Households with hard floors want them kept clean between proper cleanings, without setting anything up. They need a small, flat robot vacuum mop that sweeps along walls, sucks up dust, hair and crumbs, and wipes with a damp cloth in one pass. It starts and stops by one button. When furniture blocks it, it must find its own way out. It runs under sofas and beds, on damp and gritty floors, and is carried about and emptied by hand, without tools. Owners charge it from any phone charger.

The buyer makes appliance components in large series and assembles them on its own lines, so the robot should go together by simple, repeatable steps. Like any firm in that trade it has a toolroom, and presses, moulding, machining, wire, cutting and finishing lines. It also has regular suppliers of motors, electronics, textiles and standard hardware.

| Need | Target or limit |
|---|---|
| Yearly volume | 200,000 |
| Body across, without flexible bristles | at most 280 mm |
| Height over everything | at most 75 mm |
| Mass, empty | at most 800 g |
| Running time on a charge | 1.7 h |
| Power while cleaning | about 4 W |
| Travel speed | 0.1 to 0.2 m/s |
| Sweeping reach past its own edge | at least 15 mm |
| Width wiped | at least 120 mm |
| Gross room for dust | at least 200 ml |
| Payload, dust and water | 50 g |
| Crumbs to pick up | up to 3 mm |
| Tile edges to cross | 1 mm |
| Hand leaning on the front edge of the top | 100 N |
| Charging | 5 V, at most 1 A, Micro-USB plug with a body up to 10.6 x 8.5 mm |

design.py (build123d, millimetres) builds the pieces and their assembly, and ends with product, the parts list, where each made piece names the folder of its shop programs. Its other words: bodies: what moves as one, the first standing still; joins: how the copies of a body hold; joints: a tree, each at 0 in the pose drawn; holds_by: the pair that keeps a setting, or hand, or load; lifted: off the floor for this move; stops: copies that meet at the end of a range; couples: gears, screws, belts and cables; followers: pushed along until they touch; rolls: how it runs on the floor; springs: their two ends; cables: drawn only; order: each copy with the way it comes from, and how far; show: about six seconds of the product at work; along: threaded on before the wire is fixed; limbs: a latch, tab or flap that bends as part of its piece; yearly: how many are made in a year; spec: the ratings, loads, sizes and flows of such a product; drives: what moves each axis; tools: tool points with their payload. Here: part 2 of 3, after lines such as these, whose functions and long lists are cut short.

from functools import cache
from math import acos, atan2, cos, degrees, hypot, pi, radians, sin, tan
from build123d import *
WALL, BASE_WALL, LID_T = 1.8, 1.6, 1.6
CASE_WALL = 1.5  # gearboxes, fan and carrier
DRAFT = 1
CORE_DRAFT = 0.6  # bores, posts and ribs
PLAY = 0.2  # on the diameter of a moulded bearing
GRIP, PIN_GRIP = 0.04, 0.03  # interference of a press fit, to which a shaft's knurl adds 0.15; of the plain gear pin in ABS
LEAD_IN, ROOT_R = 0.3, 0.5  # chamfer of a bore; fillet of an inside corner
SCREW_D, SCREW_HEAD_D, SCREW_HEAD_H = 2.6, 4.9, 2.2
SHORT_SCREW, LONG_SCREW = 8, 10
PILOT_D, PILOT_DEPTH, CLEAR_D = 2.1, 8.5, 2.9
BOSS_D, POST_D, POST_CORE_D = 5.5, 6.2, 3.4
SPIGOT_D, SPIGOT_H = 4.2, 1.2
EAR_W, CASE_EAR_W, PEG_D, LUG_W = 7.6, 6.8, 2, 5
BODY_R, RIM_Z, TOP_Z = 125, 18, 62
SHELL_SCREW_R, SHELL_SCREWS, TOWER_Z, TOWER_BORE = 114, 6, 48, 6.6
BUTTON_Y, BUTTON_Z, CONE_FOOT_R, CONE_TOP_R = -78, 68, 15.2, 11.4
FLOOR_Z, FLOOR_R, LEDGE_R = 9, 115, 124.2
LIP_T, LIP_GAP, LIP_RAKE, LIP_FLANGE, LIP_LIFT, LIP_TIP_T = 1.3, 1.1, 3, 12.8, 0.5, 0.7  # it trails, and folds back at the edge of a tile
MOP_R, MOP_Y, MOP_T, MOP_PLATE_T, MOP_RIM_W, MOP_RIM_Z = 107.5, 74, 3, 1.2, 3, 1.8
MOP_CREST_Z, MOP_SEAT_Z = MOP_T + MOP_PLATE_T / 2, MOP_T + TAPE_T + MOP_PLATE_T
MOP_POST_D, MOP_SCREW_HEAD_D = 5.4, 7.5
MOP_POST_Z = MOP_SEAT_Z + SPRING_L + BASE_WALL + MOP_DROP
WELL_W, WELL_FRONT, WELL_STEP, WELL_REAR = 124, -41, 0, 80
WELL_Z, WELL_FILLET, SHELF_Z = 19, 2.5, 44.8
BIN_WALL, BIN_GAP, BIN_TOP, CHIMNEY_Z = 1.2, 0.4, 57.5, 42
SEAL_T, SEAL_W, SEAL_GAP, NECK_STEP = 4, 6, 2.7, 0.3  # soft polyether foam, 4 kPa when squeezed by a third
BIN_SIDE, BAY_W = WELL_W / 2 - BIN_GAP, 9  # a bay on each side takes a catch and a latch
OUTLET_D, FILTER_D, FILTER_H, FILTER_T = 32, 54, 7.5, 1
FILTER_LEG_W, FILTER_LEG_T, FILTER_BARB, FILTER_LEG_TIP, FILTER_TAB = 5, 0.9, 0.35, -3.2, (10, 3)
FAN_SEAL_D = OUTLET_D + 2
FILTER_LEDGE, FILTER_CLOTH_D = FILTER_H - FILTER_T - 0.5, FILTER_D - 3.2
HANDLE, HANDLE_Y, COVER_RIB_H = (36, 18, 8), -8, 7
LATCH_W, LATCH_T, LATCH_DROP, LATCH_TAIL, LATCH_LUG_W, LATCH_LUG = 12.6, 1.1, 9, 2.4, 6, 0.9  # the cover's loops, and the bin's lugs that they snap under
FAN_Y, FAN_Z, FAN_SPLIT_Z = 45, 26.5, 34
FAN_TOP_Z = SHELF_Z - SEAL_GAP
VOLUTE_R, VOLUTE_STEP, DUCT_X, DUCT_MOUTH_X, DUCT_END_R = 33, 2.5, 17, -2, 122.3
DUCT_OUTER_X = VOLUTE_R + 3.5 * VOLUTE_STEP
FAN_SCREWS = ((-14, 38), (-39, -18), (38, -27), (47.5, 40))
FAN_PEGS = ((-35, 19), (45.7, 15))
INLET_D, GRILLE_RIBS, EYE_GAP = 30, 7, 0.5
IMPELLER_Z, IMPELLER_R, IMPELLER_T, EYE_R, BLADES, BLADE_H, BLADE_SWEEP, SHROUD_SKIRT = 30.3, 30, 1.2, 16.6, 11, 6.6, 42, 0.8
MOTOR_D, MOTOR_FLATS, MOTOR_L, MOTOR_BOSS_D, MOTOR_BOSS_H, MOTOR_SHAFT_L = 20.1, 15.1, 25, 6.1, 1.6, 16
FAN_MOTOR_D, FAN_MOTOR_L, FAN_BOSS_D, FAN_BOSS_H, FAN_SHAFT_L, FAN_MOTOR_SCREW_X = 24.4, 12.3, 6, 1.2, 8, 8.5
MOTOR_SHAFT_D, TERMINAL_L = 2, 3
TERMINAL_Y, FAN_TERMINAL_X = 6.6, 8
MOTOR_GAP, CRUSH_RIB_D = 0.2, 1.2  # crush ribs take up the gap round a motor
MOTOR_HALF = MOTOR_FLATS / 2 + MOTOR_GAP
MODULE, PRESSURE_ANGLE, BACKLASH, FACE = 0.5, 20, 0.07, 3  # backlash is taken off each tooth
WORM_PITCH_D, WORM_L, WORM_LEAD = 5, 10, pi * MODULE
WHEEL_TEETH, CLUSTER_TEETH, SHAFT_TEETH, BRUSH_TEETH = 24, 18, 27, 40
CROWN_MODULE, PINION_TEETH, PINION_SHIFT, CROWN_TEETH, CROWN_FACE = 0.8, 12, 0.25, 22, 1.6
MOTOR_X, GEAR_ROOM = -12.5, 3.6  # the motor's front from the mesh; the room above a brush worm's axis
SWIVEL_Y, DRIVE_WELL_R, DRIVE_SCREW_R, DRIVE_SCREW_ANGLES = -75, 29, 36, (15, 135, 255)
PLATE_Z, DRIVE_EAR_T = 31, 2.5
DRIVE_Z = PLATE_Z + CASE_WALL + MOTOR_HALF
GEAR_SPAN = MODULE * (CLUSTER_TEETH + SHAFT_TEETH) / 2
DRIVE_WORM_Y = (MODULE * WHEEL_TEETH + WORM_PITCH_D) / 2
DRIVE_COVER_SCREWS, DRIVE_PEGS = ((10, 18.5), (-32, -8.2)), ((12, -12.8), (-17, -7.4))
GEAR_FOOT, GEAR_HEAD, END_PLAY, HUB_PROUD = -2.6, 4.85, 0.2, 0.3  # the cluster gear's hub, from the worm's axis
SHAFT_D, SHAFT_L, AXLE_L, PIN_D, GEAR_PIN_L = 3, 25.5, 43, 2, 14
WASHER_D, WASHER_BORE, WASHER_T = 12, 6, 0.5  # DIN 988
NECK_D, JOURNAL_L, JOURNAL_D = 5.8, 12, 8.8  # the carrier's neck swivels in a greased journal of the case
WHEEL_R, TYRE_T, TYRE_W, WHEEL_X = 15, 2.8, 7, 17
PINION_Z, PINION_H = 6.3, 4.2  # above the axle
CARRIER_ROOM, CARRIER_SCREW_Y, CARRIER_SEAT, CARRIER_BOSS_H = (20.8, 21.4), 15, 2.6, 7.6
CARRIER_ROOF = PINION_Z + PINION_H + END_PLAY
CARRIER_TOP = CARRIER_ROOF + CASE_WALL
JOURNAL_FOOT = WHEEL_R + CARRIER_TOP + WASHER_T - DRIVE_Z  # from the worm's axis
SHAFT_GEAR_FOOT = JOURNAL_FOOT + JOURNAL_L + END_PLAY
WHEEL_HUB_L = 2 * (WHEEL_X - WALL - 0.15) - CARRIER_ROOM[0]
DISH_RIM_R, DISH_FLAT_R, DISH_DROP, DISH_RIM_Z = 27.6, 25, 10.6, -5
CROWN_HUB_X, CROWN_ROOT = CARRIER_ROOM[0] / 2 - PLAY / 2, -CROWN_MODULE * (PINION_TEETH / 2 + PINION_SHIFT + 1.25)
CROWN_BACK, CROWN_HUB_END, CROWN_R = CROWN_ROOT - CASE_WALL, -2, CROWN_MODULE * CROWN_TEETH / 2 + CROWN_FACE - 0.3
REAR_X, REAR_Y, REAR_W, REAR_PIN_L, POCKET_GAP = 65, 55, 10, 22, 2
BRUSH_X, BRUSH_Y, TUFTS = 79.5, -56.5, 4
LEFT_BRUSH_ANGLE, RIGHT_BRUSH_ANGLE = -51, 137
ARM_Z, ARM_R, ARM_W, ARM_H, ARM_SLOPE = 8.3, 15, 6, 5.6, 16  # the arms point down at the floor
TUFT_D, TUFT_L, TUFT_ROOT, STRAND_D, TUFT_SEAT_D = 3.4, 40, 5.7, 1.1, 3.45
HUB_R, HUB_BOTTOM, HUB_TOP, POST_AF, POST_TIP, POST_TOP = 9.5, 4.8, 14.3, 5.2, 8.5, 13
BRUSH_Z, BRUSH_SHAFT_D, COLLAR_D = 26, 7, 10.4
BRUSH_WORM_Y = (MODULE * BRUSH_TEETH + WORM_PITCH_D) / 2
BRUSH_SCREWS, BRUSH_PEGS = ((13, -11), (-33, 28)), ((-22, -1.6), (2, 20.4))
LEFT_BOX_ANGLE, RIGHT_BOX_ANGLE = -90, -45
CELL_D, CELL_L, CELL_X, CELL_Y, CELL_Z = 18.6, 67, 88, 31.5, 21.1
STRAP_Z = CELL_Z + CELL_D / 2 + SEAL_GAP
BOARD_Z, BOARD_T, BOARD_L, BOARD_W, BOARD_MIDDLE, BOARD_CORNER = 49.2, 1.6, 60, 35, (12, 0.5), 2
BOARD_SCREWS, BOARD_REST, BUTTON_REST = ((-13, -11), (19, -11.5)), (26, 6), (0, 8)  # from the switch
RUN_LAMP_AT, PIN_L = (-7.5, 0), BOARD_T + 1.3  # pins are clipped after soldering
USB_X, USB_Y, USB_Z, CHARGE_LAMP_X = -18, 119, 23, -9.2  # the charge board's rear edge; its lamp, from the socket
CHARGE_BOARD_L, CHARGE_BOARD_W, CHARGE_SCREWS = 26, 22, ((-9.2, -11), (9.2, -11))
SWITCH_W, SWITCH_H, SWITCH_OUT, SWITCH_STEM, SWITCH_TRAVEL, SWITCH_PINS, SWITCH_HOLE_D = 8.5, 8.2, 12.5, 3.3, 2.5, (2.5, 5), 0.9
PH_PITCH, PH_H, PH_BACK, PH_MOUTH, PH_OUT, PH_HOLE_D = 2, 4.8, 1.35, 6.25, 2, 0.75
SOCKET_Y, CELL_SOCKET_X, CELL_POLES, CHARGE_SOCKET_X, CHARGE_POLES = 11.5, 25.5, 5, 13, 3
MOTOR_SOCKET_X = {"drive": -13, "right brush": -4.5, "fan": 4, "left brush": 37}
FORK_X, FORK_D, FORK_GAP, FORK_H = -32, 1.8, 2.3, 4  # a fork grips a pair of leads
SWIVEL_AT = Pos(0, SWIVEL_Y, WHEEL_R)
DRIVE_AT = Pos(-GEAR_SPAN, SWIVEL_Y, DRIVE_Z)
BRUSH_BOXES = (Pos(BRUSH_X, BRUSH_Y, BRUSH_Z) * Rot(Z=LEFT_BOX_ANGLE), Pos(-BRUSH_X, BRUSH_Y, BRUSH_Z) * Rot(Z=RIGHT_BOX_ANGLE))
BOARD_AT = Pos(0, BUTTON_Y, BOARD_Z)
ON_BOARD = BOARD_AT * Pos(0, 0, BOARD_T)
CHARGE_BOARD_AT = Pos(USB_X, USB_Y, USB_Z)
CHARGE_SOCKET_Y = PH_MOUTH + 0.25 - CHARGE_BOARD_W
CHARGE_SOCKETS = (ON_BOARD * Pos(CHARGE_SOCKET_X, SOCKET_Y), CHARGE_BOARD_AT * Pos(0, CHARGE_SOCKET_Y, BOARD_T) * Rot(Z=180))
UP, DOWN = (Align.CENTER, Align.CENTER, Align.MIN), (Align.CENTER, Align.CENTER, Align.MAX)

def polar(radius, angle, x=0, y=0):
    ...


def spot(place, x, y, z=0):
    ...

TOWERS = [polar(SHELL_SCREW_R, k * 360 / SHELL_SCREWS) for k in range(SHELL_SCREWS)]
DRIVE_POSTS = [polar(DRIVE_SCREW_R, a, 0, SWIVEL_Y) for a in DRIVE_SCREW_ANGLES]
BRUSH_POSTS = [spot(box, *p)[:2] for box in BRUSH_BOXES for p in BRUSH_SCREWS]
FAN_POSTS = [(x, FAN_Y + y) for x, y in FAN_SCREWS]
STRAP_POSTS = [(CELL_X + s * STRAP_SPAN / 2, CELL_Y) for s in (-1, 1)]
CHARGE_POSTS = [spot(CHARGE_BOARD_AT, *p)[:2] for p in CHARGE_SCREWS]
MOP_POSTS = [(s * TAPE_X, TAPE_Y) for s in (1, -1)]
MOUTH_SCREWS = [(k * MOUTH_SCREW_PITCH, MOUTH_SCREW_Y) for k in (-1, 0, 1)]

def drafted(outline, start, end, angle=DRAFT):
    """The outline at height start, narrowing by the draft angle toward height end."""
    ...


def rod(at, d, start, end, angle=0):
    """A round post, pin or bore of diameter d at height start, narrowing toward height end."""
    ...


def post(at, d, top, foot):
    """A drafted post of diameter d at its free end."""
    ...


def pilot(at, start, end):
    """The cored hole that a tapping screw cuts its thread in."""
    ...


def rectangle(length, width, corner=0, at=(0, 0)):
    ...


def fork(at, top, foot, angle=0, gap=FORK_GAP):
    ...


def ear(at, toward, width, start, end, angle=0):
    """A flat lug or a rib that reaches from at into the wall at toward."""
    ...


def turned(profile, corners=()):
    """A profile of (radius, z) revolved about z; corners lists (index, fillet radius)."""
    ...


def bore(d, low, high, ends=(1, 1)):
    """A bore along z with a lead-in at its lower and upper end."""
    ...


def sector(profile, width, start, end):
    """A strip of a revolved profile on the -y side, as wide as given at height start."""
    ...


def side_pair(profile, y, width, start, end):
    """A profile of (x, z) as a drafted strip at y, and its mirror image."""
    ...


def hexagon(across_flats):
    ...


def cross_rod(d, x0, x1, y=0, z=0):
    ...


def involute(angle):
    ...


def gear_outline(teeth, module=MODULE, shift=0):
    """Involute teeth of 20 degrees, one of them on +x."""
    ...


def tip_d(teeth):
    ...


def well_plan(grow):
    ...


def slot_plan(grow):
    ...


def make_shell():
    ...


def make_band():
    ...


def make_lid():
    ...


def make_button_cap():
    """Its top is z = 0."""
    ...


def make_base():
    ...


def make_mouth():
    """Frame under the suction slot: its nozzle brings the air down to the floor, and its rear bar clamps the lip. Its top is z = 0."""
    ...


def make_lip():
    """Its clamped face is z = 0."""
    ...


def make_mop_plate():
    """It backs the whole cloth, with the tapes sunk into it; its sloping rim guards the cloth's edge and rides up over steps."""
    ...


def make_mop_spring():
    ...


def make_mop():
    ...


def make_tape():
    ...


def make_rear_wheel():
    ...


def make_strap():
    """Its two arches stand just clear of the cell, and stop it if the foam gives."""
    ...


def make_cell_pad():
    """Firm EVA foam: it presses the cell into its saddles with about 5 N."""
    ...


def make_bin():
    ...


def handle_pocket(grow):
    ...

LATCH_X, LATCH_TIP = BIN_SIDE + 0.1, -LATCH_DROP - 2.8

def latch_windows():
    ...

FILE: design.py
@cache
def make_bin_cover():
    """Its underside is z = 0. Two loops lock it to the bin, so that its handle lifts both; a finger pulls a loop's tail outward to open it."""
    length, width, depth = HANDLE
    plug, back, tail = -BIN_GAP - BIN_WALL - 0.25, LATCH_X + LATCH_T, LATCH_TIP + BIN_WALL
    loop = [(BIN_SIDE - 1, 0), (LATCH_X, 0), (LATCH_X + 0.1, LATCH_TIP + 1.5), (back, LATCH_TIP), (back + LATCH_TAIL, LATCH_TIP), (back + LATCH_TAIL, tail), (back + 0.12, tail),
            (back, BIN_WALL), (BIN_SIDE - 1, BIN_WALL)]
    with BuildPart() as cover:
        add(drafted(well_plan(plug), 0, -3, 2))
        add(drafted(well_plan(plug - 1.1), 0, -3, 0.1), mode=Mode.SUBTRACT)
        extrude(well_plan(-BIN_GAP), BIN_WALL, dir=(0, 0, 1))
        add(drafted(rectangle(WELL_W + 2 * plug - 1, 1.1, at=(0, HANDLE_Y)), 0, -COVER_RIB_H, CORE_DRAFT))  # from the handle to the loops
        add(handle_pocket(BIN_WALL))
        add(handle_pocket(0), mode=Mode.SUBTRACT)
        add(drafted(rectangle(1.6, width + 1, at=(0, HANDLE_Y)), BIN_WALL - depth, BIN_WALL))  # grip
        add(side_pair(loop, HANDLE_Y, LATCH_W, BIN_WALL, LATCH_TIP))
        add(latch_windows(), mode=Mode.SUBTRACT)
    return cover.part


FILTER_LEG_R, FILTER_CREST = OUTLET_D / 2 - 0.15, -BIN_WALL - FILTER_BARB - 0.05


@cache
def make_filter_frame():
    """Two legs snap into the bin's outlet. Two tabs are for the fingers, and keep the cover from shutting if it lies upside down."""
    outer, ledge, spoke = FILTER_D / 2, FILTER_LEDGE, FILTER_LEDGE - 1.2
    face, inner, barb = FILTER_LEG_R, FILTER_LEG_R - FILTER_LEG_T, OUTLET_D / 2 + FILTER_BARB
    leg = sector([(inner - 0.1, ledge), (face - 0.07, ledge), (face, -BIN_WALL + 0.1), (barb, FILTER_CREST), (barb, FILTER_CREST - 0.3), (face - 0.2, FILTER_LEG_TIP),
                  (inner, FILTER_LEG_TIP)], FILTER_LEG_W, ledge, FILTER_LEG_TIP - 1)
    bridge = sector([(inner - 0.7, spoke), (face - 0.07, spoke), (face - 0.07, ledge), (inner - 0.7, ledge)], face - 0.4, ledge, 0)
    width, high = FILTER_TAB
    tab = sector([(outer - 1.5, FILTER_H), (outer, FILTER_H), (outer - 0.1, FILTER_H + high), (outer - 1.4, FILTER_H + high)], width, FILTER_H, FILTER_H + high)
    with BuildPart() as frame:
        add(turned([(outer - 1.2, 0), (outer - 0.08, 0), (outer, ledge), (outer, FILTER_H), (outer - 1.5, FILTER_H), (outer - 1.5, ledge), (outer - 4, ledge),
                    (outer - 4, spoke), (outer - 1.3, spoke)], [(8, ROOT_R)]))
        with BuildSketch(Plane.XY.offset(ledge)):
            for angle in (0, 60, 120):
                Rectangle(FILTER_D - 6, 1.6, rotation=angle)
        extrude(amount=spoke - ledge)
        for feature in (bridge, leg, tab):
            with PolarLocations(0, 2):
                add(feature)
    return frame.part


@cache
def make_filter():
    with BuildPart() as cloth:
        Cylinder(FILTER_CLOTH_D / 2, FILTER_T, align=UP)
    return cloth.part


@cache
def make_fan_seal():
    with BuildPart() as seal:
        Cylinder(FAN_SEAL_D / 2 + SEAL_W, SEAL_T, align=UP)
        Hole(FAN_SEAL_D / 2)
    return seal.part


@cache
def make_slot_seal():
    with BuildPart() as seal:
        extrude(slot_plan(SEAL_W + NECK_STEP), SEAL_T)
        extrude(slot_plan(NECK_STEP), SEAL_T, mode=Mode.SUBTRACT)
    return seal.part


# ---------------------------------------------------------------- fan


def volute_plan(grow):
    """A spiral of four arcs that opens anticlockwise into the duct, which widens to the slots."""
    e, far = VOLUTE_STEP / 2, BODY_R - FAN_Y + 5
    centres = ((-e, e), (-e, -e), (e, -e), (e, e))
    tongue = degrees(acos((DUCT_X + e) / VOLUTE_R))
    with BuildSketch() as plan:
        with BuildLine():
            for k, centre in enumerate(centres):
                start = 90 * k or tongue
                CenterArc(centre, VOLUTE_R + k * VOLUTE_STEP, start, 90 * (k + 1) - start)
            corner = polar(VOLUTE_R, tongue, *centres[0])
            Polyline((DUCT_OUTER_X, e), (DUCT_OUTER_X, far), (DUCT_MOUTH_X, far), (DUCT_MOUTH_X, DUCT_END_R - FAN_Y - 4), corner)
        make_face()
        fillet(plan.vertices().sort_by_distance((*corner, 0))[0], 2.5)
        if grow:
            offset(amount=grow, kind=Kind.INTERSECTION)
    return plan.sketch


def fan_half(depth):
    """One half of the spiral housing, from the split at z = 0 to the signed depth."""
    way = 1 if depth > 0 else -1
    lugs = [(p, EAR_W) for p in FAN_SCREWS] + [(p, LUG_W) for p in FAN_PEGS]
    with BuildPart() as half:
        add(drafted(volute_plan(CASE_WALL), 0, depth))
        add(rod((0, -FAN_Y), 2 * DUCT_END_R, 0, depth, DRAFT), mode=Mode.INTERSECT)
        add([ear(p, (DUCT_OUTER_X - 3, p[1]) if p[0] > DUCT_OUTER_X else (0.7 * p[0], 0.7 * p[1]), w, 0, way * CASE_WALL) for p, w in lugs])
        add(drafted(volute_plan(0), 0, depth - way * CASE_WALL), mode=Mode.SUBTRACT)
    return half.part


@cache
def make_fan_housing():
    depth = FAN_Z - FAN_SPLIT_Z
    with BuildPart() as housing:
        add(fan_half(depth))
        add([rod(p, PEG_D, 0, CASE_WALL, 5) for p in FAN_PEGS])
        add([rod(p, SPIGOT_D + 0.2, 0, -CASE_WALL) for p in FAN_SCREWS], mode=Mode.SUBTRACT)
        add(rod((0, 0), FAN_BOSS_D + 0.1, 0, depth), mode=Mode.SUBTRACT)
        add([rod((s * FAN_MOTOR_SCREW_X, 0), 2.3, 0, depth) for s in (-1, 1)], mode=Mode.SUBTRACT)
    return housing.part


def curved_rib(inner, outer, sweep, width):
    with BuildSketch() as rib:
        with BuildLine():
            ThreePointArc(polar(inner, 0), polar((inner + outer) / 2, -0.56 * sweep), polar(outer, -sweep))
            offset(amount=width / 2)
        make_face()
    return rib.sketch


@cache
def make_fan_cover():
    depth = FAN_TOP_Z - FAN_SPLIT_Z
    roof, rib = depth - CASE_WALL, curved_rib(3.5, INLET_D / 2 + 0.5, -75, 1.2)
    with BuildPart() as cover:
        add(fan_half(depth))
        with BuildSketch(Plane.XY.offset(depth)):  # swirl grille
            Circle(INLET_D / 2)
            Circle(5.5, mode=Mode.SUBTRACT)
            with PolarLocations(0, GRILLE_RIBS):
                add(rib, mode=Mode.SUBTRACT)
            Circle(4)
        extrude(amount=-CASE_WALL, mode=Mode.SUBTRACT)
        # Two rings take the shroud's collar between them, so that little air runs back to the eye.
        for inner, outer, drop in ((INLET_D / 2, EYE_R - EYE_GAP, 1.7), (EYE_R + 1 + EYE_GAP, EYE_R + 2 + EYE_GAP, 0.9)):
            add(turned([(inner, roof), (inner, roof - drop), (outer, roof - drop), (outer, roof)]))
        add([rod(p, CLEAR_D, 0, CASE_WALL) for p in FAN_SCREWS] + [rod(p, PEG_D + 0.15, 0, CASE_WALL) for p in FAN_PEGS], mode=Mode.SUBTRACT)
    return cover.part


@cache
def make_impeller():
    """Backward-curved blades on a disc whose underside is z = 0."""
    foot, nose, top = -1.2, FAN_Z + FAN_SHAFT_L - IMPELLER_Z + 0.5, IMPELLER_T + BLADE_H
    blade = drafted(curved_rib(EYE_R - 1.5, IMPELLER_R - 1.9, BLADE_SWEEP, 1.2), IMPELLER_T, top, 1.5 * DRAFT)
    with BuildPart() as impeller:
        add(turned([(0, foot), (2.3, foot), (2.4, nose - 2), (3.6, nose - 2), (9.6, 0), (IMPELLER_R, 0), (IMPELLER_R, IMPELLER_T), (10, IMPELLER_T), (2.4, nose), (0, nose)]))
        add(bore(MOTOR_SHAFT_D - GRIP, foot, nose, (1, 0)), mode=Mode.SUBTRACT)
        with PolarLocations(0, BLADES):
            add(blade)
    return impeller.part


@cache
def make_shroud():
    """Its skirt centres it on the blades, whose tops are z = 0."""
    with BuildPart() as shroud:
        add(turned([(EYE_R, 0), (IMPELLER_R - 1.25, 0), (IMPELLER_R - 1.15, -SHROUD_SKIRT), (IMPELLER_R, -SHROUD_SKIRT), (IMPELLER_R, 1), (EYE_R + 1, 1), (EYE_R + 1, 1.9), (EYE_R, 1.9)]))
    return shroud.part


# ---------------------------------------------------------------- worm gearboxes
# The worm wheel turns about z, the worm lies along x at worm_y, and the halves meet at z = 0.

MOTOR_FRONT, MOTOR_BACK, MOTOR_ROOF = MOTOR_X + MOTOR_GAP / 2, MOTOR_X - MOTOR_L - 2 * MOTOR_GAP, MOTOR_HALF + CASE_WALL


def gear_rooms(worm_y, wheels, gear_depth, grow):
    """The rooms of motor, worm and wheels (x, teeth), on the side that the sign of gear_depth gives."""
    way, front = 1 if gear_depth > 0 else -1, MOTOR_FRONT + CASE_WALL
    end = WORM_L / 2 + 1.2
    motor = rectangle(MOTOR_FRONT - MOTOR_BACK + 2 * grow, MOTOR_D + 2 * MOTOR_GAP + 2 * grow, grow, ((MOTOR_FRONT + MOTOR_BACK) / 2, worm_y))
    worm = rectangle(end - front + 2 * grow, WORM_PITCH_D + 3 + 2 * grow, grow, ((front + end) / 2, worm_y))
    with BuildPart() as rooms:
        add(drafted(motor, 0, way * (MOTOR_HALF + grow), CORE_DRAFT))
        add(drafted(worm, 0, gear_depth + way * grow, CORE_DRAFT))
        add([rod((x, 0), tip_d(teeth) + 1.2 + 2 * grow, 0, gear_depth + way * grow, CORE_DRAFT) for x, teeth in wheels])
    return rooms.part


def motor_notches(worm_y):
    """For the motor's front boss, and for its rear bearing and terminals."""
    with BuildPart() as notches:
        add(cross_rod(MOTOR_BOSS_D + 0.1, MOTOR_X - 1, MOTOR_FRONT + CASE_WALL + 0.3, worm_y))
        add(cross_rod(MOTOR_BOSS_D + 0.5, MOTOR_BACK - 2, MOTOR_BACK + 1, worm_y))
        with Locations((MOTOR_BACK - 0.5, worm_y)):
            Box(3, 2 * TERMINAL_Y + 2, 3)
    return notches.part


def crush_ribs(worm_y, way):
    """Two on the motor's flat and two behind its end cap. They just touch a motor of the usual size, and give under a larger one."""
    r, back = CRUSH_RIB_D / 2, MOTOR_X - MOTOR_L
    flat = [cross_rod(CRUSH_RIB_D, back + 7, MOTOR_X - 3, worm_y + s * 4, way * (MOTOR_FLATS / 2 + r)) for s in (-1, 1)]
    return flat + [rod((back - r, worm_y + s * 5), CRUSH_RIB_D, way * MOTOR_HALF, way * 2.5, DRAFT) for s in (-1, 1)]


def case_ears(screws, pegs, worm_y, way):
    toward = lambda p: (p[0], worm_y) if p[0] < MOTOR_X else (0, worm_y) if p[1] > worm_y else (p[0] / 2, p[1] / 3)
    return [ear(p, toward(p), w, 0, way * CASE_WALL) for points, w in ((screws, CASE_EAR_W), (pegs, LUG_W)) for p in points]


def case_cover(worm_y, wheels, room, screws, pegs):
    with BuildPart() as cover:
        add(gear_rooms(worm_y, wheels, room, CASE_WALL))
        add(case_ears(screws, pegs, worm_y, 1))
        add(fork((FORK_X, worm_y), MOTOR_ROOF + FORK_H, MOTOR_ROOF, 90))
        add(gear_rooms(worm_y, wheels, room, 0), mode=Mode.SUBTRACT)
        add(motor_notches(worm_y), mode=Mode.SUBTRACT)
        add(crush_ribs(worm_y, 1))
        add([rod(p, CLEAR_D, 0, CASE_WALL) for p in screws] + [rod(p, PEG_D + 0.15, 0, CASE_WALL) for p in pegs], mode=Mode.SUBTRACT)
    return cover.part


DRIVE_WHEELS, BRUSH_WHEELS = ((0, WHEEL_TEETH), (GEAR_SPAN, SHAFT_TEETH)), ((0, BRUSH_TEETH),)
CASE_FLOOR, CASE_ROOF = -MOTOR_HALF, GEAR_ROOM + CASE_WALL
DRIVE_ROOM, DRIVE_ROOF = GEAR_HEAD + END_PLAY, GEAR_HEAD + END_PLAY + CASE_WALL
GEAR_PIN_Z, PLATE_END = CASE_FLOOR - 0.25, MOTOR_BACK - 2.5
*BOARD_POSTS, BUTTON_POST = [(x + GEAR_SPAN, y + BUTTON_Y - SWIVEL_Y) for x, y in (*BOARD_SCREWS, BOARD_REST, BUTTON_REST)]


def drive_case_cores(grow=0):
    top = BOARD_Z - DRIVE_Z - PILOT_DEPTH - 1.2
    journal = rod((GEAR_SPAN, 0), NECK_D + PLAY + grow, JOURNAL_FOOT, JOURNAL_FOOT + JOURNAL_L, CORE_DRAFT)
    return [journal] + [rod(p, POST_CORE_D + grow, CASE_FLOOR - CASE_WALL - 1, top + grow, CORE_DRAFT) for p in BOARD_POSTS[:2]]


@cache
def make_drive_case():
    under, swivel, board = CASE_FLOOR - CASE_WALL, (GEAR_SPAN, 0), BOARD_Z - DRIVE_Z
    ears = [polar(DRIVE_SCREW_R, a, *swivel) for a in DRIVE_SCREW_ANGLES]
    spigot = 2 * (DRIVE_WELL_R - (PLATE_Z - FLOOR_Z) * tan(radians(DRAFT))) - 0.3
    walls = gear_rooms(DRIVE_WORM_Y, DRIVE_WHEELS, -CASE_FLOOR, CASE_WALL + 0.1).moved(Pos(0, 0, CASE_FLOOR))
    with BuildPart() as case:
        add(walls)
        split(bisect_by=Plane.XY, keep=Keep.BOTTOM)
        with BuildSketch(Plane.XY.offset(under)):  # plate that closes the well
            with Locations(swivel):
                Circle(DRIVE_WELL_R + 1.4)
            add(rectangle(36, 34, 2, (PLATE_END + 18, DRIVE_WORM_Y - 4)))
        extrude(amount=CASE_WALL)
        add([ear(p, swivel, EAR_W, under, under + DRIVE_EAR_T, DRAFT) for p in ears])
        add(rod(swivel, spigot, under, under - 2, 5) - rod(swivel, spigot - 2.8, under, under - 2))
        add([post(p, BOSS_D, 0, CASE_FLOOR) for p in DRIVE_COVER_SCREWS])
        add([post(p, 3, 0, CASE_FLOOR) + rod(p, PEG_D, 0, CASE_WALL, 5) for p in DRIVE_PEGS])
        add([post(p, d, board, CASE_FLOOR) for p, d in zip(BOARD_POSTS, (BOSS_D, BOSS_D, 3))])
        add(gear_rooms(DRIVE_WORM_Y, DRIVE_WHEELS, CASE_FLOOR, 0), mode=Mode.SUBTRACT)
        add(motor_notches(DRIVE_WORM_Y), mode=Mode.SUBTRACT)
        add(crush_ribs(DRIVE_WORM_Y, -1))
        add([post(swivel, JOURNAL_D, JOURNAL_FOOT + JOURNAL_L, CASE_FLOOR), post(swivel, JOURNAL_D, JOURNAL_FOOT, under)])
        add(post((0, 0), PIN_D + 3, GEAR_FOOT - END_PLAY, CASE_FLOOR))
        add(rod((0, 0), PIN_D - PIN_GRIP, 0, GEAR_PIN_Z), mode=Mode.SUBTRACT)
        add([rod(p, CLEAR_D, under, under + DRIVE_EAR_T, CORE_DRAFT) for p in ears], mode=Mode.SUBTRACT)
        add([pilot(p, 0, CASE_FLOOR) for p in DRIVE_COVER_SCREWS] + [pilot(p, board, board - PILOT_DEPTH) for p in BOARD_POSTS[:2]], mode=Mode.SUBTRACT)
        add(drive_case_cores(), mode=Mode.SUBTRACT)
        add(Pos(*swivel) * bore(NECK_D + PLAY - 0.1, JOURNAL_FOOT, JOURNAL_FOOT + 1, (1, 0)), mode=Mode.SUBTRACT)
    return case.part


@cache
def make_drive_cover():
    with BuildPart() as cover:
        add(case_cover(DRIVE_WORM_Y, DRIVE_WHEELS, DRIVE_ROOM, DRIVE_COVER_SCREWS, DRIVE_PEGS))
        add(post(BUTTON_POST, 2.4, BOARD_Z - DRIVE_Z - END_PLAY, DRIVE_ROOF))  # backs the board under a hard press
        pin_end = GEAR_PIN_Z + GEAR_PIN_L + END_PLAY
        add(rod((0, 0), PIN_D + 3, DRIVE_ROOF, pin_end + 1.2, DRAFT))  # shuts the gear pin in
        add([bore(PIN_D + 0.15, DRIVE_ROOM, pin_end, (1, 0)), Pos(GEAR_SPAN, 0) * bore(SHAFT_D + PLAY, DRIVE_ROOM, DRIVE_ROOF, (1, 0))], mode=Mode.SUBTRACT)
    return cover.part


BRUSH_SHOULDER, COLLAR_END = -FACE / 2 - 0.6, POST_TOP + 0.4 - BRUSH_Z


@cache
def make_brush_case():
    seat, under = BRUSH_SHOULDER - END_PLAY, CASE_FLOOR - CASE_WALL
    with BuildPart() as case:
        add(gear_rooms(BRUSH_WORM_Y, BRUSH_WHEELS, CASE_FLOOR, CASE_WALL))
        add(case_ears(BRUSH_SCREWS, BRUSH_PEGS, BRUSH_WORM_Y, -1))
        add(gear_rooms(BRUSH_WORM_Y, BRUSH_WHEELS, CASE_FLOOR, 0), mode=Mode.SUBTRACT)
        add(motor_notches(BRUSH_WORM_Y), mode=Mode.SUBTRACT)
        add(crush_ribs(BRUSH_WORM_Y, -1))
        add([rod((0, 0), COLLAR_D, CASE_FLOOR, seat, DRAFT), rod((0, 0), COLLAR_D, under, COLLAR_END, DRAFT)])
        add(rod((0, 0), BRUSH_SHAFT_D + PLAY, seat, COLLAR_END, CORE_DRAFT), mode=Mode.SUBTRACT)
        add([rod(p, PEG_D, 0, CASE_WALL, 5) for p in BRUSH_PEGS])
        add([rod(p, SPIGOT_D + 0.2, 0, -CASE_WALL) for p in BRUSH_SCREWS], mode=Mode.SUBTRACT)
    return case.part


@cache
def make_brush_cover():
    with BuildPart() as cover:
        add(case_cover(BRUSH_WORM_Y, BRUSH_WHEELS, GEAR_ROOM, BRUSH_SCREWS, BRUSH_PEGS))
        add(rod((0, 0), COLLAR_D, GEAR_ROOM, FACE / 2 + END_PLAY))
        add(rod((0, 0), BRUSH_SHAFT_D + PLAY + 0.04, FACE / 2, CASE_ROOF, CORE_DRAFT), mode=Mode.SUBTRACT)
    return cover.part


@cache
def make_worm():
    """One right-hand start; a gap faces +x at z = 0."""
    pitch, flank = WORM_PITCH_D / 2, tan(radians(PRESSURE_ANGLE))
    half = lambda r: WORM_LEAD / 4 + BACKLASH + (r - pitch) * flank
    root, out = pitch - 1.2 * MODULE, pitch + MODULE + 0.2
    with BuildPart() as gap:
        with BuildLine() as path:
            Helix(WORM_LEAD, WORM_LEAD, pitch)
        with BuildSketch(Plane.XZ):
            Polygon((root, -half(root)), (out, -half(out)), (out, half(out)), (root, half(root)), align=None)
        sweep(path=path.line, is_frenet=True)
    with BuildPart() as worm:
        Cylinder(pitch + MODULE, WORM_L, rotation=(0, 0, 45))
        for turn in range(-4, 4):
            add(gap.part.moved(Pos(0, 0, turn * WORM_LEAD)), mode=Mode.SUBTRACT)
        add(bore(MOTOR_SHAFT_D - GRIP, -WORM_L / 2, WORM_L / 2, (1, 0)), mode=Mode.SUBTRACT)
    return worm.part

@cache
def make_cluster_gear():
    with BuildPart() as gear:
        extrude(gear_outline(WHEEL_TEETH), FACE / 2, both=True)
        extrude(gear_outline(CLUSTER_TEETH), GEAR_HEAD - HUB_PROUD, dir=(0, 0, 1))
        add(rod((0, 0), PIN_D + 3, GEAR_FOOT, GEAR_HEAD))
        add(bore(PIN_D + PLAY, GEAR_FOOT, GEAR_HEAD), mode=Mode.SUBTRACT)
    return gear.part


SHAFT_GEAR_Z = FACE / 2 + HUB_PROUD


@cache
def make_shaft_gear():
    """It runs above the worm wheel, which leaves room for the journal under it."""
    with BuildPart() as gear:
        with BuildSketch(Plane.XY.offset(SHAFT_GEAR_Z)):
            add(gear_outline(SHAFT_TEETH))
        extrude(amount=GEAR_HEAD - HUB_PROUD - SHAFT_GEAR_Z)
        add([rod((0, 0), JOURNAL_D - 1.2, SHAFT_GEAR_Z, SHAFT_GEAR_FOOT, DRAFT), rod((0, 0), SHAFT_D + 3.2, SHAFT_GEAR_Z, GEAR_HEAD)])
        add(bore(SHAFT_D - GRIP, SHAFT_GEAR_FOOT, GEAR_HEAD), mode=Mode.SUBTRACT)
    return gear.part


@cache
def make_brush_gear():
    shoulder, tip = POST_TOP - BRUSH_Z, POST_TIP - BRUSH_Z
    with BuildPart() as gear:
        extrude(gear_outline(BRUSH_TEETH), FACE / 2, both=True)
        for way in (-1, 1):
            add(turned([(COLLAR_D / 2 - 0.5, way * FACE / 2), (COLLAR_D / 2, way * 0.8), (7.7, way * 0.8), (8, way * FACE / 2)]), mode=Mode.SUBTRACT)
        add(rod((0, 0), COLLAR_D - 1, -FACE / 2, BRUSH_SHOULDER, 10))
        add([rod((0, 0), BRUSH_SHAFT_D, FACE / 2, CASE_ROOF - HUB_PROUD, CORE_DRAFT), rod((0, 0), BRUSH_SHAFT_D, BRUSH_SHOULDER, shoulder, CORE_DRAFT)])
        add(drafted(hexagon(POST_AF), shoulder, tip, CORE_DRAFT))
        chamfer(gear.edges().group_by(Axis.Z)[0], LEAD_IN)
        add([rod((0, 0), 4.2, CASE_ROOF, tip + PILOT_DEPTH, CORE_DRAFT), pilot((0, 0), tip, tip + PILOT_DEPTH - 1.1)], mode=Mode.SUBTRACT)
    return gear.part


# ---------------------------------------------------------------- swivelling carrier
# The axle lies along x through the origin, and the carrier swivels about z.

CARRIER_BOSSES = [(0, s * CARRIER_SCREW_Y) for s in (-1, 1)]
NECK_TOP = CARRIER_TOP + WASHER_T + JOURNAL_L - END_PLAY
SHAFT_LAND = CARRIER_ROOF + 3  # the shaft bears next to its pinion, and in the gearbox's cover


def carrier_plan(grow):
    return rectangle(CARRIER_ROOM[0] + 2 * grow, CARRIER_ROOM[1] + 2 * grow, 1 + grow)


def axle_bore():
    return cross_rod(SHAFT_D + PLAY, -WHEEL_X, WHEEL_X)


@cache
def make_carrier():
    with BuildPart() as carrier:
        add(drafted(carrier_plan(WALL), 0, CARRIER_TOP))
        for x, y in CARRIER_BOSSES:
            add([rod((x, y), BOSS_D + 0.3, 0, CARRIER_BOSS_H, DRAFT), drafted(rectangle(2.4, 3, at=(x, y * 0.83)), 0, CARRIER_BOSS_H), rod((x, y), SPIGOT_D, 0, -1)])
        add(rod((0, 0), NECK_D, CARRIER_TOP, NECK_TOP, CORE_DRAFT))
        chamfer(carrier.edges().group_by(Axis.Z)[-1], LEAD_IN)
        add([drafted(carrier_plan(0), 0, CARRIER_ROOF), axle_bore()], mode=Mode.SUBTRACT)
        add([bore(SHAFT_D + PLAY, CARRIER_ROOF, SHAFT_LAND, (1, 0)), rod((0, 0), SHAFT_D + PLAY, SHAFT_LAND, NECK_TOP, -CORE_DRAFT)], mode=Mode.SUBTRACT)
        add([pilot(p, -1, CARRIER_BOSS_H - 1.2) for p in CARRIER_BOSSES], mode=Mode.SUBTRACT)
    return carrier.part


def carrier_counterbores(grow=0):
    return [rod(p, SCREW_HEAD_D + 0.7 + grow, -DISH_DROP - 1, -CARRIER_SEAT + grow, CORE_DRAFT) for p in CARRIER_BOSSES]


def carrier_dish(inset):
    return turned([(0, inset - DISH_DROP), (DISH_FLAT_R - 0.55 * inset, inset - DISH_DROP), (DISH_RIM_R - inset, DISH_RIM_Z - 1.2 + 0.25 * inset), (DISH_RIM_R - inset, DISH_RIM_Z), (0, DISH_RIM_Z)])


def crown_trough(grow):
    """A shallow bulge of the dish under the crown gear."""
    with BuildPart() as trough:
        add(cross_rod(2 * (CROWN_R + 0.4 + grow), CROWN_BACK - 0.6 - grow, CROWN_ROOT + 2.4 + grow))
        split(bisect_by=Plane.XY.offset(CASE_WALL - DISH_DROP), keep=Keep.BOTTOM)
    return trough.part


@cache
def make_carrier_cover():
    floor = CASE_WALL - DISH_DROP
    with BuildPart() as cover:
        add(carrier_dish(0))
        add(carrier_dish(CASE_WALL), mode=Mode.SUBTRACT)
        add(drafted(carrier_plan(WALL + 0.1), floor, 0, CORE_DRAFT))
        add([post(p, SCREW_HEAD_D + 3.2, 0, floor) for p in CARRIER_BOSSES])
        add(crown_trough(1.2))
        add([drafted(carrier_plan(0), 0, floor, CORE_DRAFT), axle_bore(), crown_trough(0)], mode=Mode.SUBTRACT)
        add(carrier_counterbores(), mode=Mode.SUBTRACT)
        add([rod(p, CLEAR_D, 0, -CARRIER_SEAT) + rod(p, SPIGOT_D + 0.2, 0, -1.1) for p in CARRIER_BOSSES], mode=Mode.SUBTRACT)
        with BuildSketch(Plane.XY.offset(floor)):  # wheel slots
            with GridLocations(2 * WHEEL_X, 0, 2, 1):
                RectangleRounded(TYRE_W + 1.4, 26, 2)
        extrude(amount=-CASE_WALL, mode=Mode.SUBTRACT)
    return cover.part


@cache
def make_pinion():
    with BuildPart() as pinion:
        extrude(gear_outline(PINION_TEETH, CROWN_MODULE, PINION_SHIFT), PINION_H - HUB_PROUD, dir=(0, 0, 1))
        add(rod((0, 0), SHAFT_D + 3, 0, PINION_H))
        add(bore(SHAFT_D - GRIP, 0, PINION_H, (0, 1)), mode=Mode.SUBTRACT)
    return pinion.part


@cache
def make_crown_gear():
    """About z, with its teeth toward +z, a gap on +x, and the pinion's axis at z = 0."""
    pitch, alpha = CROWN_MODULE * CROWN_TEETH / 2, radians(PRESSURE_ANGLE)
    tip, root, back = -CROWN_MODULE * (PINION_TEETH / 2 + PINION_SHIFT - 0.9), CROWN_ROOT, CROWN_BACK

    def half_tooth(radius, z):
        rolling, slope = radius * PINION_TEETH / CROWN_TEETH, acos(pitch * cos(alpha) / radius)
        gap = rolling * ((pi / 2 + 2 * PINION_SHIFT * tan(alpha)) / PINION_TEETH + involute(alpha) - involute(slope)) + (rolling + z) * tan(slope)
        return pi * radius / CROWN_TEETH - gap - BACKLASH

    with BuildPart() as tooth:
        for x in (CROWN_R - CROWN_FACE, CROWN_R):
            with BuildSketch(Plane.YZ.offset(x)):
                foot = min(half_tooth(x, root), 0.8 * pi * x / CROWN_TEETH)
                Polygon((-foot, root), (foot, root), (half_tooth(x, tip), tip), (-half_tooth(x, tip), tip), align=None)
        loft(ruled=True)
    with BuildPart() as crown:
        add(rod((0, 0), 2 * CROWN_R + 0.3, back, root))
        add([rod((0, 0), SHAFT_D + 3.2, back, -CROWN_HUB_X, DRAFT), rod((0, 0), SHAFT_D + 3.2, root, CROWN_HUB_END, DRAFT)])
        with PolarLocations(0, CROWN_TEETH, start_angle=180 / CROWN_TEETH):
            add(tooth.part)
        add(bore(SHAFT_D - GRIP, -CROWN_HUB_X, CROWN_HUB_END), mode=Mode.SUBTRACT)
    return crown.part


def steel_pin(d, length):
    with BuildPart() as pin:
        Cylinder(d / 2, length, align=UP)
        chamfer(pin.edges().filter_by(GeomType.CIRCLE), d / 10)
    return pin.part


@cache
def make_drive_shaft():
    return steel_pin(SHAFT_D, SHAFT_L)


@cache
def make_wheel_pin():
    return steel_pin(PIN_D, REAR_PIN_L)


@cache
def make_axle():
    return steel_pin(SHAFT_D, AXLE_L)


RIM_R, RIM_RIB, RIM_RIB_W = WHEEL_R - TYRE_T, 0.5, 1.6
TYRE_STRETCH = 0.3  # it is moulded so much smaller than the rim


@cache
def make_drive_wheel():
    half, hub = TYRE_W / 2, WHEEL_HUB_L / 2
    web, seat = CASE_WALL / 2, (SHAFT_D - GRIP) / 2
    side = [(RIM_R + RIM_RIB, RIM_RIB_W / 2 - 0.3), (RIM_R, RIM_RIB_W / 2), (RIM_R - 0.05, half), (RIM_R - 1.3, half), (RIM_R - 1.4, web), (3.1, web), (3, hub),
            (seat + LEAD_IN, hub), (seat, hub - 1.5)]
    with BuildPart() as wheel:
        add(turned(side + [(r, -z) for r, z in reversed(side)], [(k, ROOT_R) for k in (4, 5, -5, -6)]))
    return wheel.part


@cache
def make_tyre():
    half, seat = TYRE_W / 2, RIM_R - TYRE_STRETCH
    side = [(WHEEL_R, half - 1), (WHEEL_R - 0.7, half), (seat, half), (seat, RIM_RIB_W / 2 + 0.1), (seat + RIM_RIB, RIM_RIB_W / 2 - 0.1)]
    with BuildPart() as tyre:
        add(turned(side + [(r, -z) for r, z in reversed(side)]))
        with PolarLocations(WHEEL_R + 0.1, 24, start_angle=7.5):  # tread
            Cylinder(0.6, TYRE_W, mode=Mode.SUBTRACT)
    return tyre.part


# ---------------------------------------------------------------- side brush
# The mouths of the arms lie in z = 0.

ARMS = [Rot(Z=k * 360 / TUFTS) * Pos(ARM_R, 0) * Rot(Y=ARM_SLOPE) for k in range(TUFTS)]
ARM_MOUTH = Plane((ARM_R, 0, 0), x_dir=(0, 1, 0), z_dir=ARMS[0].x_axis.direction)
HUB_WAIST = (ARM_R - HUB_R) * tan(radians(ARM_SLOPE))


def post_socket():
    return drafted(hexagon(POST_AF + PLAY), POST_TOP - ARM_Z, POST_TIP - ARM_Z, CORE_DRAFT)


def across_arm(*profile):
    """A profile of (x, z), drawn out through the arm on +x."""
    with BuildPart() as prism:
        with BuildSketch(Plane.XZ):
            Polygon(*profile, align=None)
        extrude(amount=ARM_W, both=True)
    return prism.part


def tuft_cores():
    """One from above and one from below: between them a tuft's root lies in a trough at the hub, and under a hood at the mouth."""
    root, low, high = spot(ARMS[0], -TUFT_ROOT, 0, -TUFT_D / 2)[0], -4, 8
    middle = (root + ARM_R) / 2
    zones = (across_arm((root + 0.05, low), (middle - 0.4, low), (middle + 0.6, high), (root - 0.1, high)), across_arm((middle - 0.4, low), (ARM_R, low), (ARM_R, high), (middle + 0.6, high)))
    cores = []
    for way, zone in zip((1, -1), zones):
        with BuildPart() as core:
            with BuildSketch(ARM_MOUTH):
                with Locations((0, way * high / 2)):
                    SlotCenterToCenter(high, TUFT_SEAT_D, rotation=90)
            extrude(amount=ARM_R, both=True)
            add(zone, mode=Mode.INTERSECT)
        cores.append(core.part)
    return cores


@cache
def make_brush_hub():
    bottom, top, seat = HUB_BOTTOM - ARM_Z, HUB_TOP - ARM_Z, POST_TOP - END_PLAY - ARM_Z
    with BuildPart() as arm:
        with BuildSketch(ARM_MOUTH):
            RectangleRounded(ARM_W, ARM_H, 0.8)
        extrude(amount=ARM_R, both=True)
        add(across_arm((HUB_R - 1.6, -top), (ARM_R, -top), (ARM_R, top), (HUB_R - 1.6, top)), mode=Mode.INTERSECT)
    with BuildPart() as hub:
        add(turned([(0, bottom), (HUB_R - 1, bottom), (HUB_R, HUB_WAIST), (HUB_R - 0.4, top), (0, top)], [(1, 1)]).rotate(Axis.Z, 45))
        with PolarLocations(0, TUFTS):
            add(arm.part)
            for core in tuft_cores():
                add(core, mode=Mode.SUBTRACT)
        add(turned([(0, top), (0, seat), (4.4, seat), (4.5, bottom + CASE_WALL), (HUB_R - 2.2, bottom + CASE_WALL), (HUB_R - 1.8, top)]).rotate(Axis.Z, 45), mode=Mode.SUBTRACT)
        # The hexagon carries the torque; the screw only holds the hub on.
        add([post_socket(), rod((0, 0), CLEAR_D, bottom, seat), rod((0, 0), SCREW_HEAD_D + 0.6, bottom, bottom + SCREW_HEAD_H, DRAFT)], mode=Mode.SUBTRACT)
    return hub.part


@cache
def make_tuft():
    """Straight bristles on a fused root, along x from the socket's mouth. The floor bends their tips up by 3, with 0.03 N."""
    pitch, free, slope = 0.9 * STRAND_D, TUFT_L - TUFT_ROOT, radians(ARM_SLOPE)
    strands = [((k - (n - 1) / 2) * pitch, row * pitch * sin(pi / 3)) for row, n in ((-1, 3), (0, 4), (1, 3)) for k in range(n)]
    with BuildSketch() as bundle:
        with Locations(*strands):
            Circle(STRAND_D / 2)
        Circle(1.2 * pitch)
    root, tip = 0.8, 1.15  # the bundle spreads
    bend = tip * (pitch * sin(pi / 3) + STRAND_D / 2) + (free * sin(slope) - ARM_Z) / cos(slope)
    sections = [Plane.YZ.offset(u * free) * Pos(0, bend * u * u * (3 - u) / 2) * bundle.face().scale(root + u * (tip - root)) for u in (0, 0.5, 1)]
    with BuildPart() as tuft:
        loft(sections)
        add(cross_rod(TUFT_D, -TUFT_ROOT, 0))
        chamfer(tuft.faces().sort_by(Axis.X)[0].edges(), LEAD_IN)
    return tuft.part


# ---------------------------------------------------------------- board and bought parts


def socket_pins(poles):
    return [(k - (poles - 1) / 2) * PH_PITCH for k in range(poles)]


@cache
def make_board():
    """The switch stands at the origin."""
    sockets = [(x, 2) for x in MOTOR_SOCKET_X.values()] + [(CELL_SOCKET_X, CELL_POLES), (CHARGE_SOCKET_X, CHARGE_POLES)]
    with BuildPart() as board:
        extrude(rectangle(BOARD_L, BOARD_W, BOARD_CORNER, BOARD_MIDDLE), BOARD_T)
        with Locations(*BOARD_SCREWS):
            Hole(CLEAR_D / 2)
        with GridLocations(*SWITCH_PINS, 3, 2):
            Hole(SWITCH_HOLE_D / 2)
        with Locations(*[(x + pin, SOCKET_Y) for x, poles in sockets for pin in socket_pins(poles)]):
            Hole(PH_HOLE_D / 2)
    return board.part


@cache
def make_charge_board():
    """The Micro-USB socket looks along +y from the origin, which lies on its rear edge."""
    with BuildPart() as board:
        extrude(rectangle(CHARGE_BOARD_L, CHARGE_BOARD_W, BOARD_CORNER, (0, -CHARGE_BOARD_W / 2)), BOARD_T)
        with Locations(*CHARGE_SCREWS):
            Hole(CLEAR_D / 2)
        with Locations(*[(pin, CHARGE_SOCKET_Y) for pin in socket_pins(CHARGE_POLES)]):
            Hole(PH_HOLE_D / 2)
    return board.part


def plug_room(poles, grip=0):
    """The nose of a JST PH plug, with its key; it holds by friction."""
    with BuildPart() as nose:
        with Locations((0, PH_MOUTH - 2.4, PH_H / 2)):
            Box(poles * PH_PITCH + 0.8 + grip, 4.8, 3.4 + grip)
            Box(1, 4.8, PH_H / 2, align=UP)
    return nose.part


@cache
def make_socket(poles):
    with BuildPart() as socket:
        with Locations((0, (PH_MOUTH - PH_BACK) / 2)):
            Box(poles * PH_PITCH + 1.9, PH_MOUTH + PH_BACK, PH_H, align=UP)
        add(plug_room(poles), mode=Mode.SUBTRACT)
        with Locations(*[(x, 0) for x in socket_pins(poles)]):
            Box(0.5, 0.5, PIN_L, align=DOWN)
    return socket.part


@cache
def make_plug(poles):
    with BuildPart() as plug:
        add(plug_room(poles, GRIP))
        with Locations((0, PH_MOUTH + PH_OUT / 2, PH_H / 2 + 0.1)):
            Box(poles * PH_PITCH + 1.8, PH_OUT, 4.5)
    return plug.part


@cache
def make_switch_body():
    with BuildPart() as body:
        Box(SWITCH_W, SWITCH_W, SWITCH_H, align=UP)
        chamfer(body.faces().sort_by(Axis.Z)[-1].edges(), 0.3)
        with Locations((0, 0, SWITCH_H)):
            Box(SWITCH_STEM + 0.2, SWITCH_STEM + 0.2, 3, mode=Mode.SUBTRACT)
        with Locations((0, 0, SWITCH_H - 0.7)):
            Box(SWITCH_STEM + 1.2, SWITCH_STEM + 1.2, SWITCH_TRAVEL + 1.2, align=DOWN, mode=Mode.SUBTRACT)
        with GridLocations(*SWITCH_PINS, 3, 2):
            Box(0.6, 0.3, PIN_L, align=DOWN)
    return body.part


@cache
def make_switch_stem():
    with BuildPart() as stem:
        with Locations((0, 0, SWITCH_H - 1.75)):
            Box(SWITCH_STEM + 1, SWITCH_STEM + 1, 1, align=UP)
            Box(SWITCH_STEM, SWITCH_STEM, SWITCH_OUT - SWITCH_H + 1.75, align=UP)
        chamfer(stem.faces().sort_by(Axis.Z)[-1].edges(), 0.3)
    return stem.part


def motor_can(d, flats, length, cap, boss_d, boss_h, terminal_x, terminal_l):
    """Its front is z = 0, and its shaft points to +z."""
    with BuildPart() as motor:
        for step, top, bottom in ((0, 0, cap - length), (1, cap - length, -length)):
            with BuildSketch(Plane.XY.offset(top)):
                Circle((d - step) / 2)
                Rectangle(d + 1, flats - step, mode=Mode.INTERSECT)
            extrude(amount=bottom - top)
        fillet(motor.faces().sort_by(Axis.Z)[-1].edges(), 0.9)
        add([rod((0, 0), boss_d, 0, boss_h), rod((0, 0), boss_d, -length, -length - terminal_l / 2)])
        add(rod((0, 0), MOTOR_SHAFT_D + 0.04, boss_h, -boss_h - 1), mode=Mode.SUBTRACT)
        with Locations((-terminal_x, 0, -length), (terminal_x, 0, -length)):
            Box(0.4, 2, terminal_l, align=DOWN)
    return motor.part


def motor_shaft(length, boss_h):
    with BuildPart() as shaft:
        add(rod((0, 0), MOTOR_SHAFT_D, -boss_h - 0.9, length))
        chamfer(shaft.edges().group_by(Axis.Z)[-1], 0.2)
    return shaft.part


@cache
def make_motor():
    return motor_can(MOTOR_D, MOTOR_FLATS, MOTOR_L, 5, MOTOR_BOSS_D, MOTOR_BOSS_H, TERMINAL_Y, TERMINAL_L)


@cache
def make_motor_shaft():
    return motor_shaft(MOTOR_SHAFT_L, MOTOR_BOSS_H)


@cache
def make_fan_motor():
    with BuildPart() as motor:
        add(motor_can(FAN_MOTOR_D, FAN_MOTOR_D + 2, FAN_MOTOR_L, 2.5, FAN_BOSS_D, FAN_BOSS_H, FAN_TERMINAL_X, TERMINAL_L - 0.5))
        add([rod((s * FAN_MOTOR_SCREW_X, 0), 2, 0, -6) for s in (-1, 1)], mode=Mode.SUBTRACT)
    return motor.part


@cache
def make_fan_shaft():
    return motor_shaft(FAN_SHAFT_L, FAN_BOSS_H)


@cache
def make_cell():
    with BuildPart() as cell:
        Cylinder(CELL_D / 2, CELL_L)
        fillet(cell.edges().filter_by(GeomType.CIRCLE), 1)
    return cell.part


def pan_head_screw(d, length, head_d, head_h, point):
    with BuildPart() as screw:
        add(turned([(0, -length), (d / 2 - 0.4 * point, -length), (d / 2, point - length), (d / 2, 0), (head_d / 2, 0), (head_d / 2, head_h), (0, head_h)], [(5, 0.5 * head_h)]))
        for angle in (0, 90):  # cross recess
            with Locations(Pos(0, 0, head_h) * Rot(Z=angle)):
                Box(0.55 * head_d, 0.14 * head_d, 0.55 * head_h, align=DOWN, mode=Mode.SUBTRACT)
    return screw.part


@cache
def make_screw(length):
    return pan_head_screw(SCREW_D, length, SCREW_HEAD_D, SCREW_HEAD_H, 2.1)


@cache
def make_mop_screw():
    with BuildPart() as screw:
        add(make_screw(SHORT_SCREW))
        Cylinder(MOP_SCREW_HEAD_D / 2, 0.7, align=UP)
    return screw.part


@cache
def make_motor_screw():
    return pan_head_screw(2, 4, 4, 1.6, 0.3)


@cache
def make_washer():
    with BuildPart() as washer:
        Cylinder(WASHER_D / 2, WASHER_T, align=UP)
        Hole(WASHER_BORE / 2 + 0.03)
    return washer.part


# ---------------------------------------------------------------- assembly

ALONG_X, FLIP = Rot(Y=90), Rot(X=180)
WORM_BOXES = ((DRIVE_AT, DRIVE_WORM_Y), *((box, BRUSH_WORM_Y) for box in BRUSH_BOXES))
MOTORS = [box * Pos(MOTOR_X, y) * Rot(X=-90) * ALONG_X * Rot(Z=180) for box, y in WORM_BOXES]
BRUSH_ANGLES = (LEFT_BRUSH_ANGLE, RIGHT_BRUSH_ANGLE)
BRUSHES = [Pos(s * BRUSH_X, BRUSH_Y, ARM_Z) * Rot(Z=a) for s, a in zip((1, -1), BRUSH_ANGLES)]
WORM_TURNS = (0, *((a - box) * BRUSH_TEETH for a, box in zip(BRUSH_ANGLES, (LEFT_BOX_ANGLE, RIGHT_BOX_ANGLE))))
FAN_AT = Pos(0, FAN_Y, FAN_SPLIT_Z)

if __name__ == "__main__":
    short_screw, long_screw = make_screw(SHORT_SCREW), make_screw(LONG_SCREW)
    assembly = Compound(children=[
        Location() * make_base(),  # Base-1
        Location() * make_shell(),  # Shell-1
        Location() * make_band(),  # Band-1
        Location() * make_lid(),  # Lid-1
        Pos(0, BUTTON_Y, BUTTON_Z) * make_button_cap(),  # Button cap-1
        Pos(0, 0, FLOOR_Z) * make_mouth(),  # Suction mouth-1
        Pos(0, 0, FLOOR_Z) * make_lip(),  # Scraper lip-1
        Location() * make_mop(),  # Mop cloth-1
        *[Pos(*p, MOP_T) * make_tape() for p in MOP_POSTS],  # Mop tape
        Location() * make_mop_plate(),  # Mop plate-1
        *[Pos(*p, MOP_SEAT_Z) * make_mop_spring() for p in MOP_POSTS],  # Mop spring
        *[Pos(*p, MOP_POST_Z) * make_mop_screw() for p in MOP_POSTS],  # Mop screw
        *[Pos(s * REAR_X, REAR_Y, WHEEL_R) * ALONG_X * make_rear_wheel() for s in (1, -1)],  # Rear wheel
        *[Pos(s * REAR_X - REAR_PIN_L / 2, REAR_Y, WHEEL_R) * ALONG_X * make_wheel_pin() for s in (1, -1)],  # Wheel pin
        Location() * make_bin(),  # Bin-1
        Pos(0, 0, BIN_TOP) * make_bin_cover(),  # Bin cover-1
        Pos(0, FAN_Y, SHELF_Z + BIN_WALL) * make_filter_frame(),  # Filter frame-1
        Pos(0, FAN_Y, SHELF_Z + BIN_WALL + FILTER_LEDGE) * make_filter(),  # Filter cloth-1
        Pos(0, 0, WELL_Z) * make_slot_seal(),  # Slot seal-1
        Pos(0, FAN_Y, FAN_TOP_Z) * make_fan_seal(),  # Fan seal-1
        FAN_AT * make_fan_housing(),  # Fan housing-1
        FAN_AT * make_fan_cover(),  # Fan cover-1
        Pos(0, FAN_Y, FAN_Z) * make_fan_motor(),  # Fan motor-1
        Pos(0, FAN_Y, FAN_Z) * make_fan_shaft(),  # Fan motor shaft-1
        *[Pos(s * FAN_MOTOR_SCREW_X, FAN_Y, FAN_Z + CASE_WALL) * make_motor_screw() for s in (1, -1)],  # Motor screw
        Pos(0, FAN_Y, IMPELLER_Z) * make_impeller(),  # Impeller-1
        Pos(0, FAN_Y, IMPELLER_Z + IMPELLER_T + BLADE_H) * make_shroud(),  # Impeller shroud-1
        *[place * make_motor() for place in MOTORS],  # Motor
        *[place * make_motor_shaft() for place in MOTORS],  # Motor shaft
        *[place * Pos(0, 0, -MOTOR_X) * Rot(Z=180 + turn) * make_worm() for place, turn in zip(MOTORS, WORM_TURNS)],  # Worm
        DRIVE_AT * make_drive_case(),  # Drive case-1
        DRIVE_AT * make_drive_cover(),  # Drive cover-1
        DRIVE_AT * Pos(0, 0, GEAR_PIN_Z) * steel_pin(PIN_D, GEAR_PIN_L),  # Gear pin-1
        DRIVE_AT * make_cluster_gear(),  # Cluster gear-1
        DRIVE_AT * Pos(GEAR_SPAN, 0) * make_shaft_gear(),  # Shaft gear-1
        SWIVEL_AT * Pos(0, 0, PINION_Z) * make_drive_shaft(),  # Drive shaft-1
        SWIVEL_AT * Pos(0, 0, PINION_Z) * make_pinion(),  # Drive pinion-1
        SWIVEL_AT * Pos(0, 0, CARRIER_TOP) * make_washer(),  # Thrust washer-1
        SWIVEL_AT * make_carrier(),  # Carrier-1
        SWIVEL_AT * make_carrier_cover(),  # Carrier cover-1
        SWIVEL_AT * Pos(-AXLE_L / 2, 0) * ALONG_X * make_axle(),  # Axle-1
        SWIVEL_AT * ALONG_X * make_crown_gear(),  # Crown gear-1
        *[SWIVEL_AT * Pos(s * WHEEL_X, 0) * ALONG_X * make_drive_wheel() for s in (1, -1)],  # Drive wheel
        *[SWIVEL_AT * Pos(s * WHEEL_X, 0) * ALONG_X * make_tyre() for s in (1, -1)],  # Tyre
        *[box * make_brush_case() for box in BRUSH_BOXES],  # Brush case
        *[box * make_brush_cover() for box in BRUSH_BOXES],  # Brush cover
        *[brush * Pos(0, 0, BRUSH_Z - ARM_Z) * make_brush_gear() for brush in BRUSHES],  # Brush gear
        *[brush * make_brush_hub() for brush in BRUSHES],  # Brush hub
        *[brush * arm * make_tuft() for brush in BRUSHES for arm in ARMS],  # Tuft
        Pos(CELL_X, CELL_Y, CELL_Z) * Rot(X=90) * make_cell(),  # Cell-1
        Pos(CELL_X, CELL_Y, STRAP_Z) * make_strap(),  # Cell strap-1
        Pos(CELL_X, CELL_Y, STRAP_Z - SEAL_T) * make_cell_pad(),  # Cell pad-1
        BOARD_AT * make_board(),  # Board-1
        ON_BOARD * make_switch_body(),  # Switch-1
        ON_BOARD * make_switch_stem(),  # Switch stem-1
        *[ON_BOARD * Pos(x, SOCKET_Y) * make_socket(2) for x in MOTOR_SOCKET_X.values()],  # Motor socket
        *[ON_BOARD * Pos(x, SOCKET_Y) * make_plug(2) for x in MOTOR_SOCKET_X.values()],  # Motor plug
        ON_BOARD * Pos(CELL_SOCKET_X, SOCKET_Y) * make_socket(CELL_POLES),  # Cell socket-1
        ON_BOARD * Pos(CELL_SOCKET_X, SOCKET_Y) * make_plug(CELL_POLES),  # Cell plug-1
        CHARGE_BOARD_AT * make_charge_board(),  # Charge board-1
        *[place * make_socket(CHARGE_POLES) for place in CHARGE_SOCKETS],  # Charge socket
        *[place * make_plug(CHARGE_POLES) for place in CHARGE_SOCKETS],  # Charge plug
        *[Pos(*p, TOWER_Z - BASE_WALL) * FLIP * short_screw for p in TOWERS],  # Shell screw
        *[Pos(*p, FLOOR_Z - LIP_GAP - CASE_WALL) * FLIP * short_screw for p in MOUTH_SCREWS],  # Mouth screw
        *[SWIVEL_AT * Pos(*p, -CARRIER_SEAT) * FLIP * short_screw for p in CARRIER_BOSSES],  # Carrier screw
        *[DRIVE_AT * Pos(*p, CASE_WALL) * short_screw for p in DRIVE_COVER_SCREWS],  # Cover screw
        *[Pos(*p, PLATE_Z + DRIVE_EAR_T) * short_screw for p in DRIVE_POSTS],  # Drive screw
        *[ON_BOARD * Pos(*p) * short_screw for p in BOARD_SCREWS],  # Board screw
        *[Pos(*p, USB_Z + BOARD_T) * short_screw for p in CHARGE_POSTS],  # Board screw
        *[Pos(*p, STRAP_Z + WALL) * short_screw for p in STRAP_POSTS],  # Strap screw
        *[brush * Pos(0, 0, HUB_BOTTOM + SCREW_HEAD_H - ARM_Z) * FLIP * short_screw for brush in BRUSHES],  # Hub screw
        *[Pos(*p, BRUSH_Z + CASE_WALL) * long_screw for p in BRUSH_POSTS],  # Brush screw
        *[Pos(*p, FAN_SPLIT_Z + CASE_WALL) * long_screw for p in FAN_POSTS],  # Fan screw
    ])
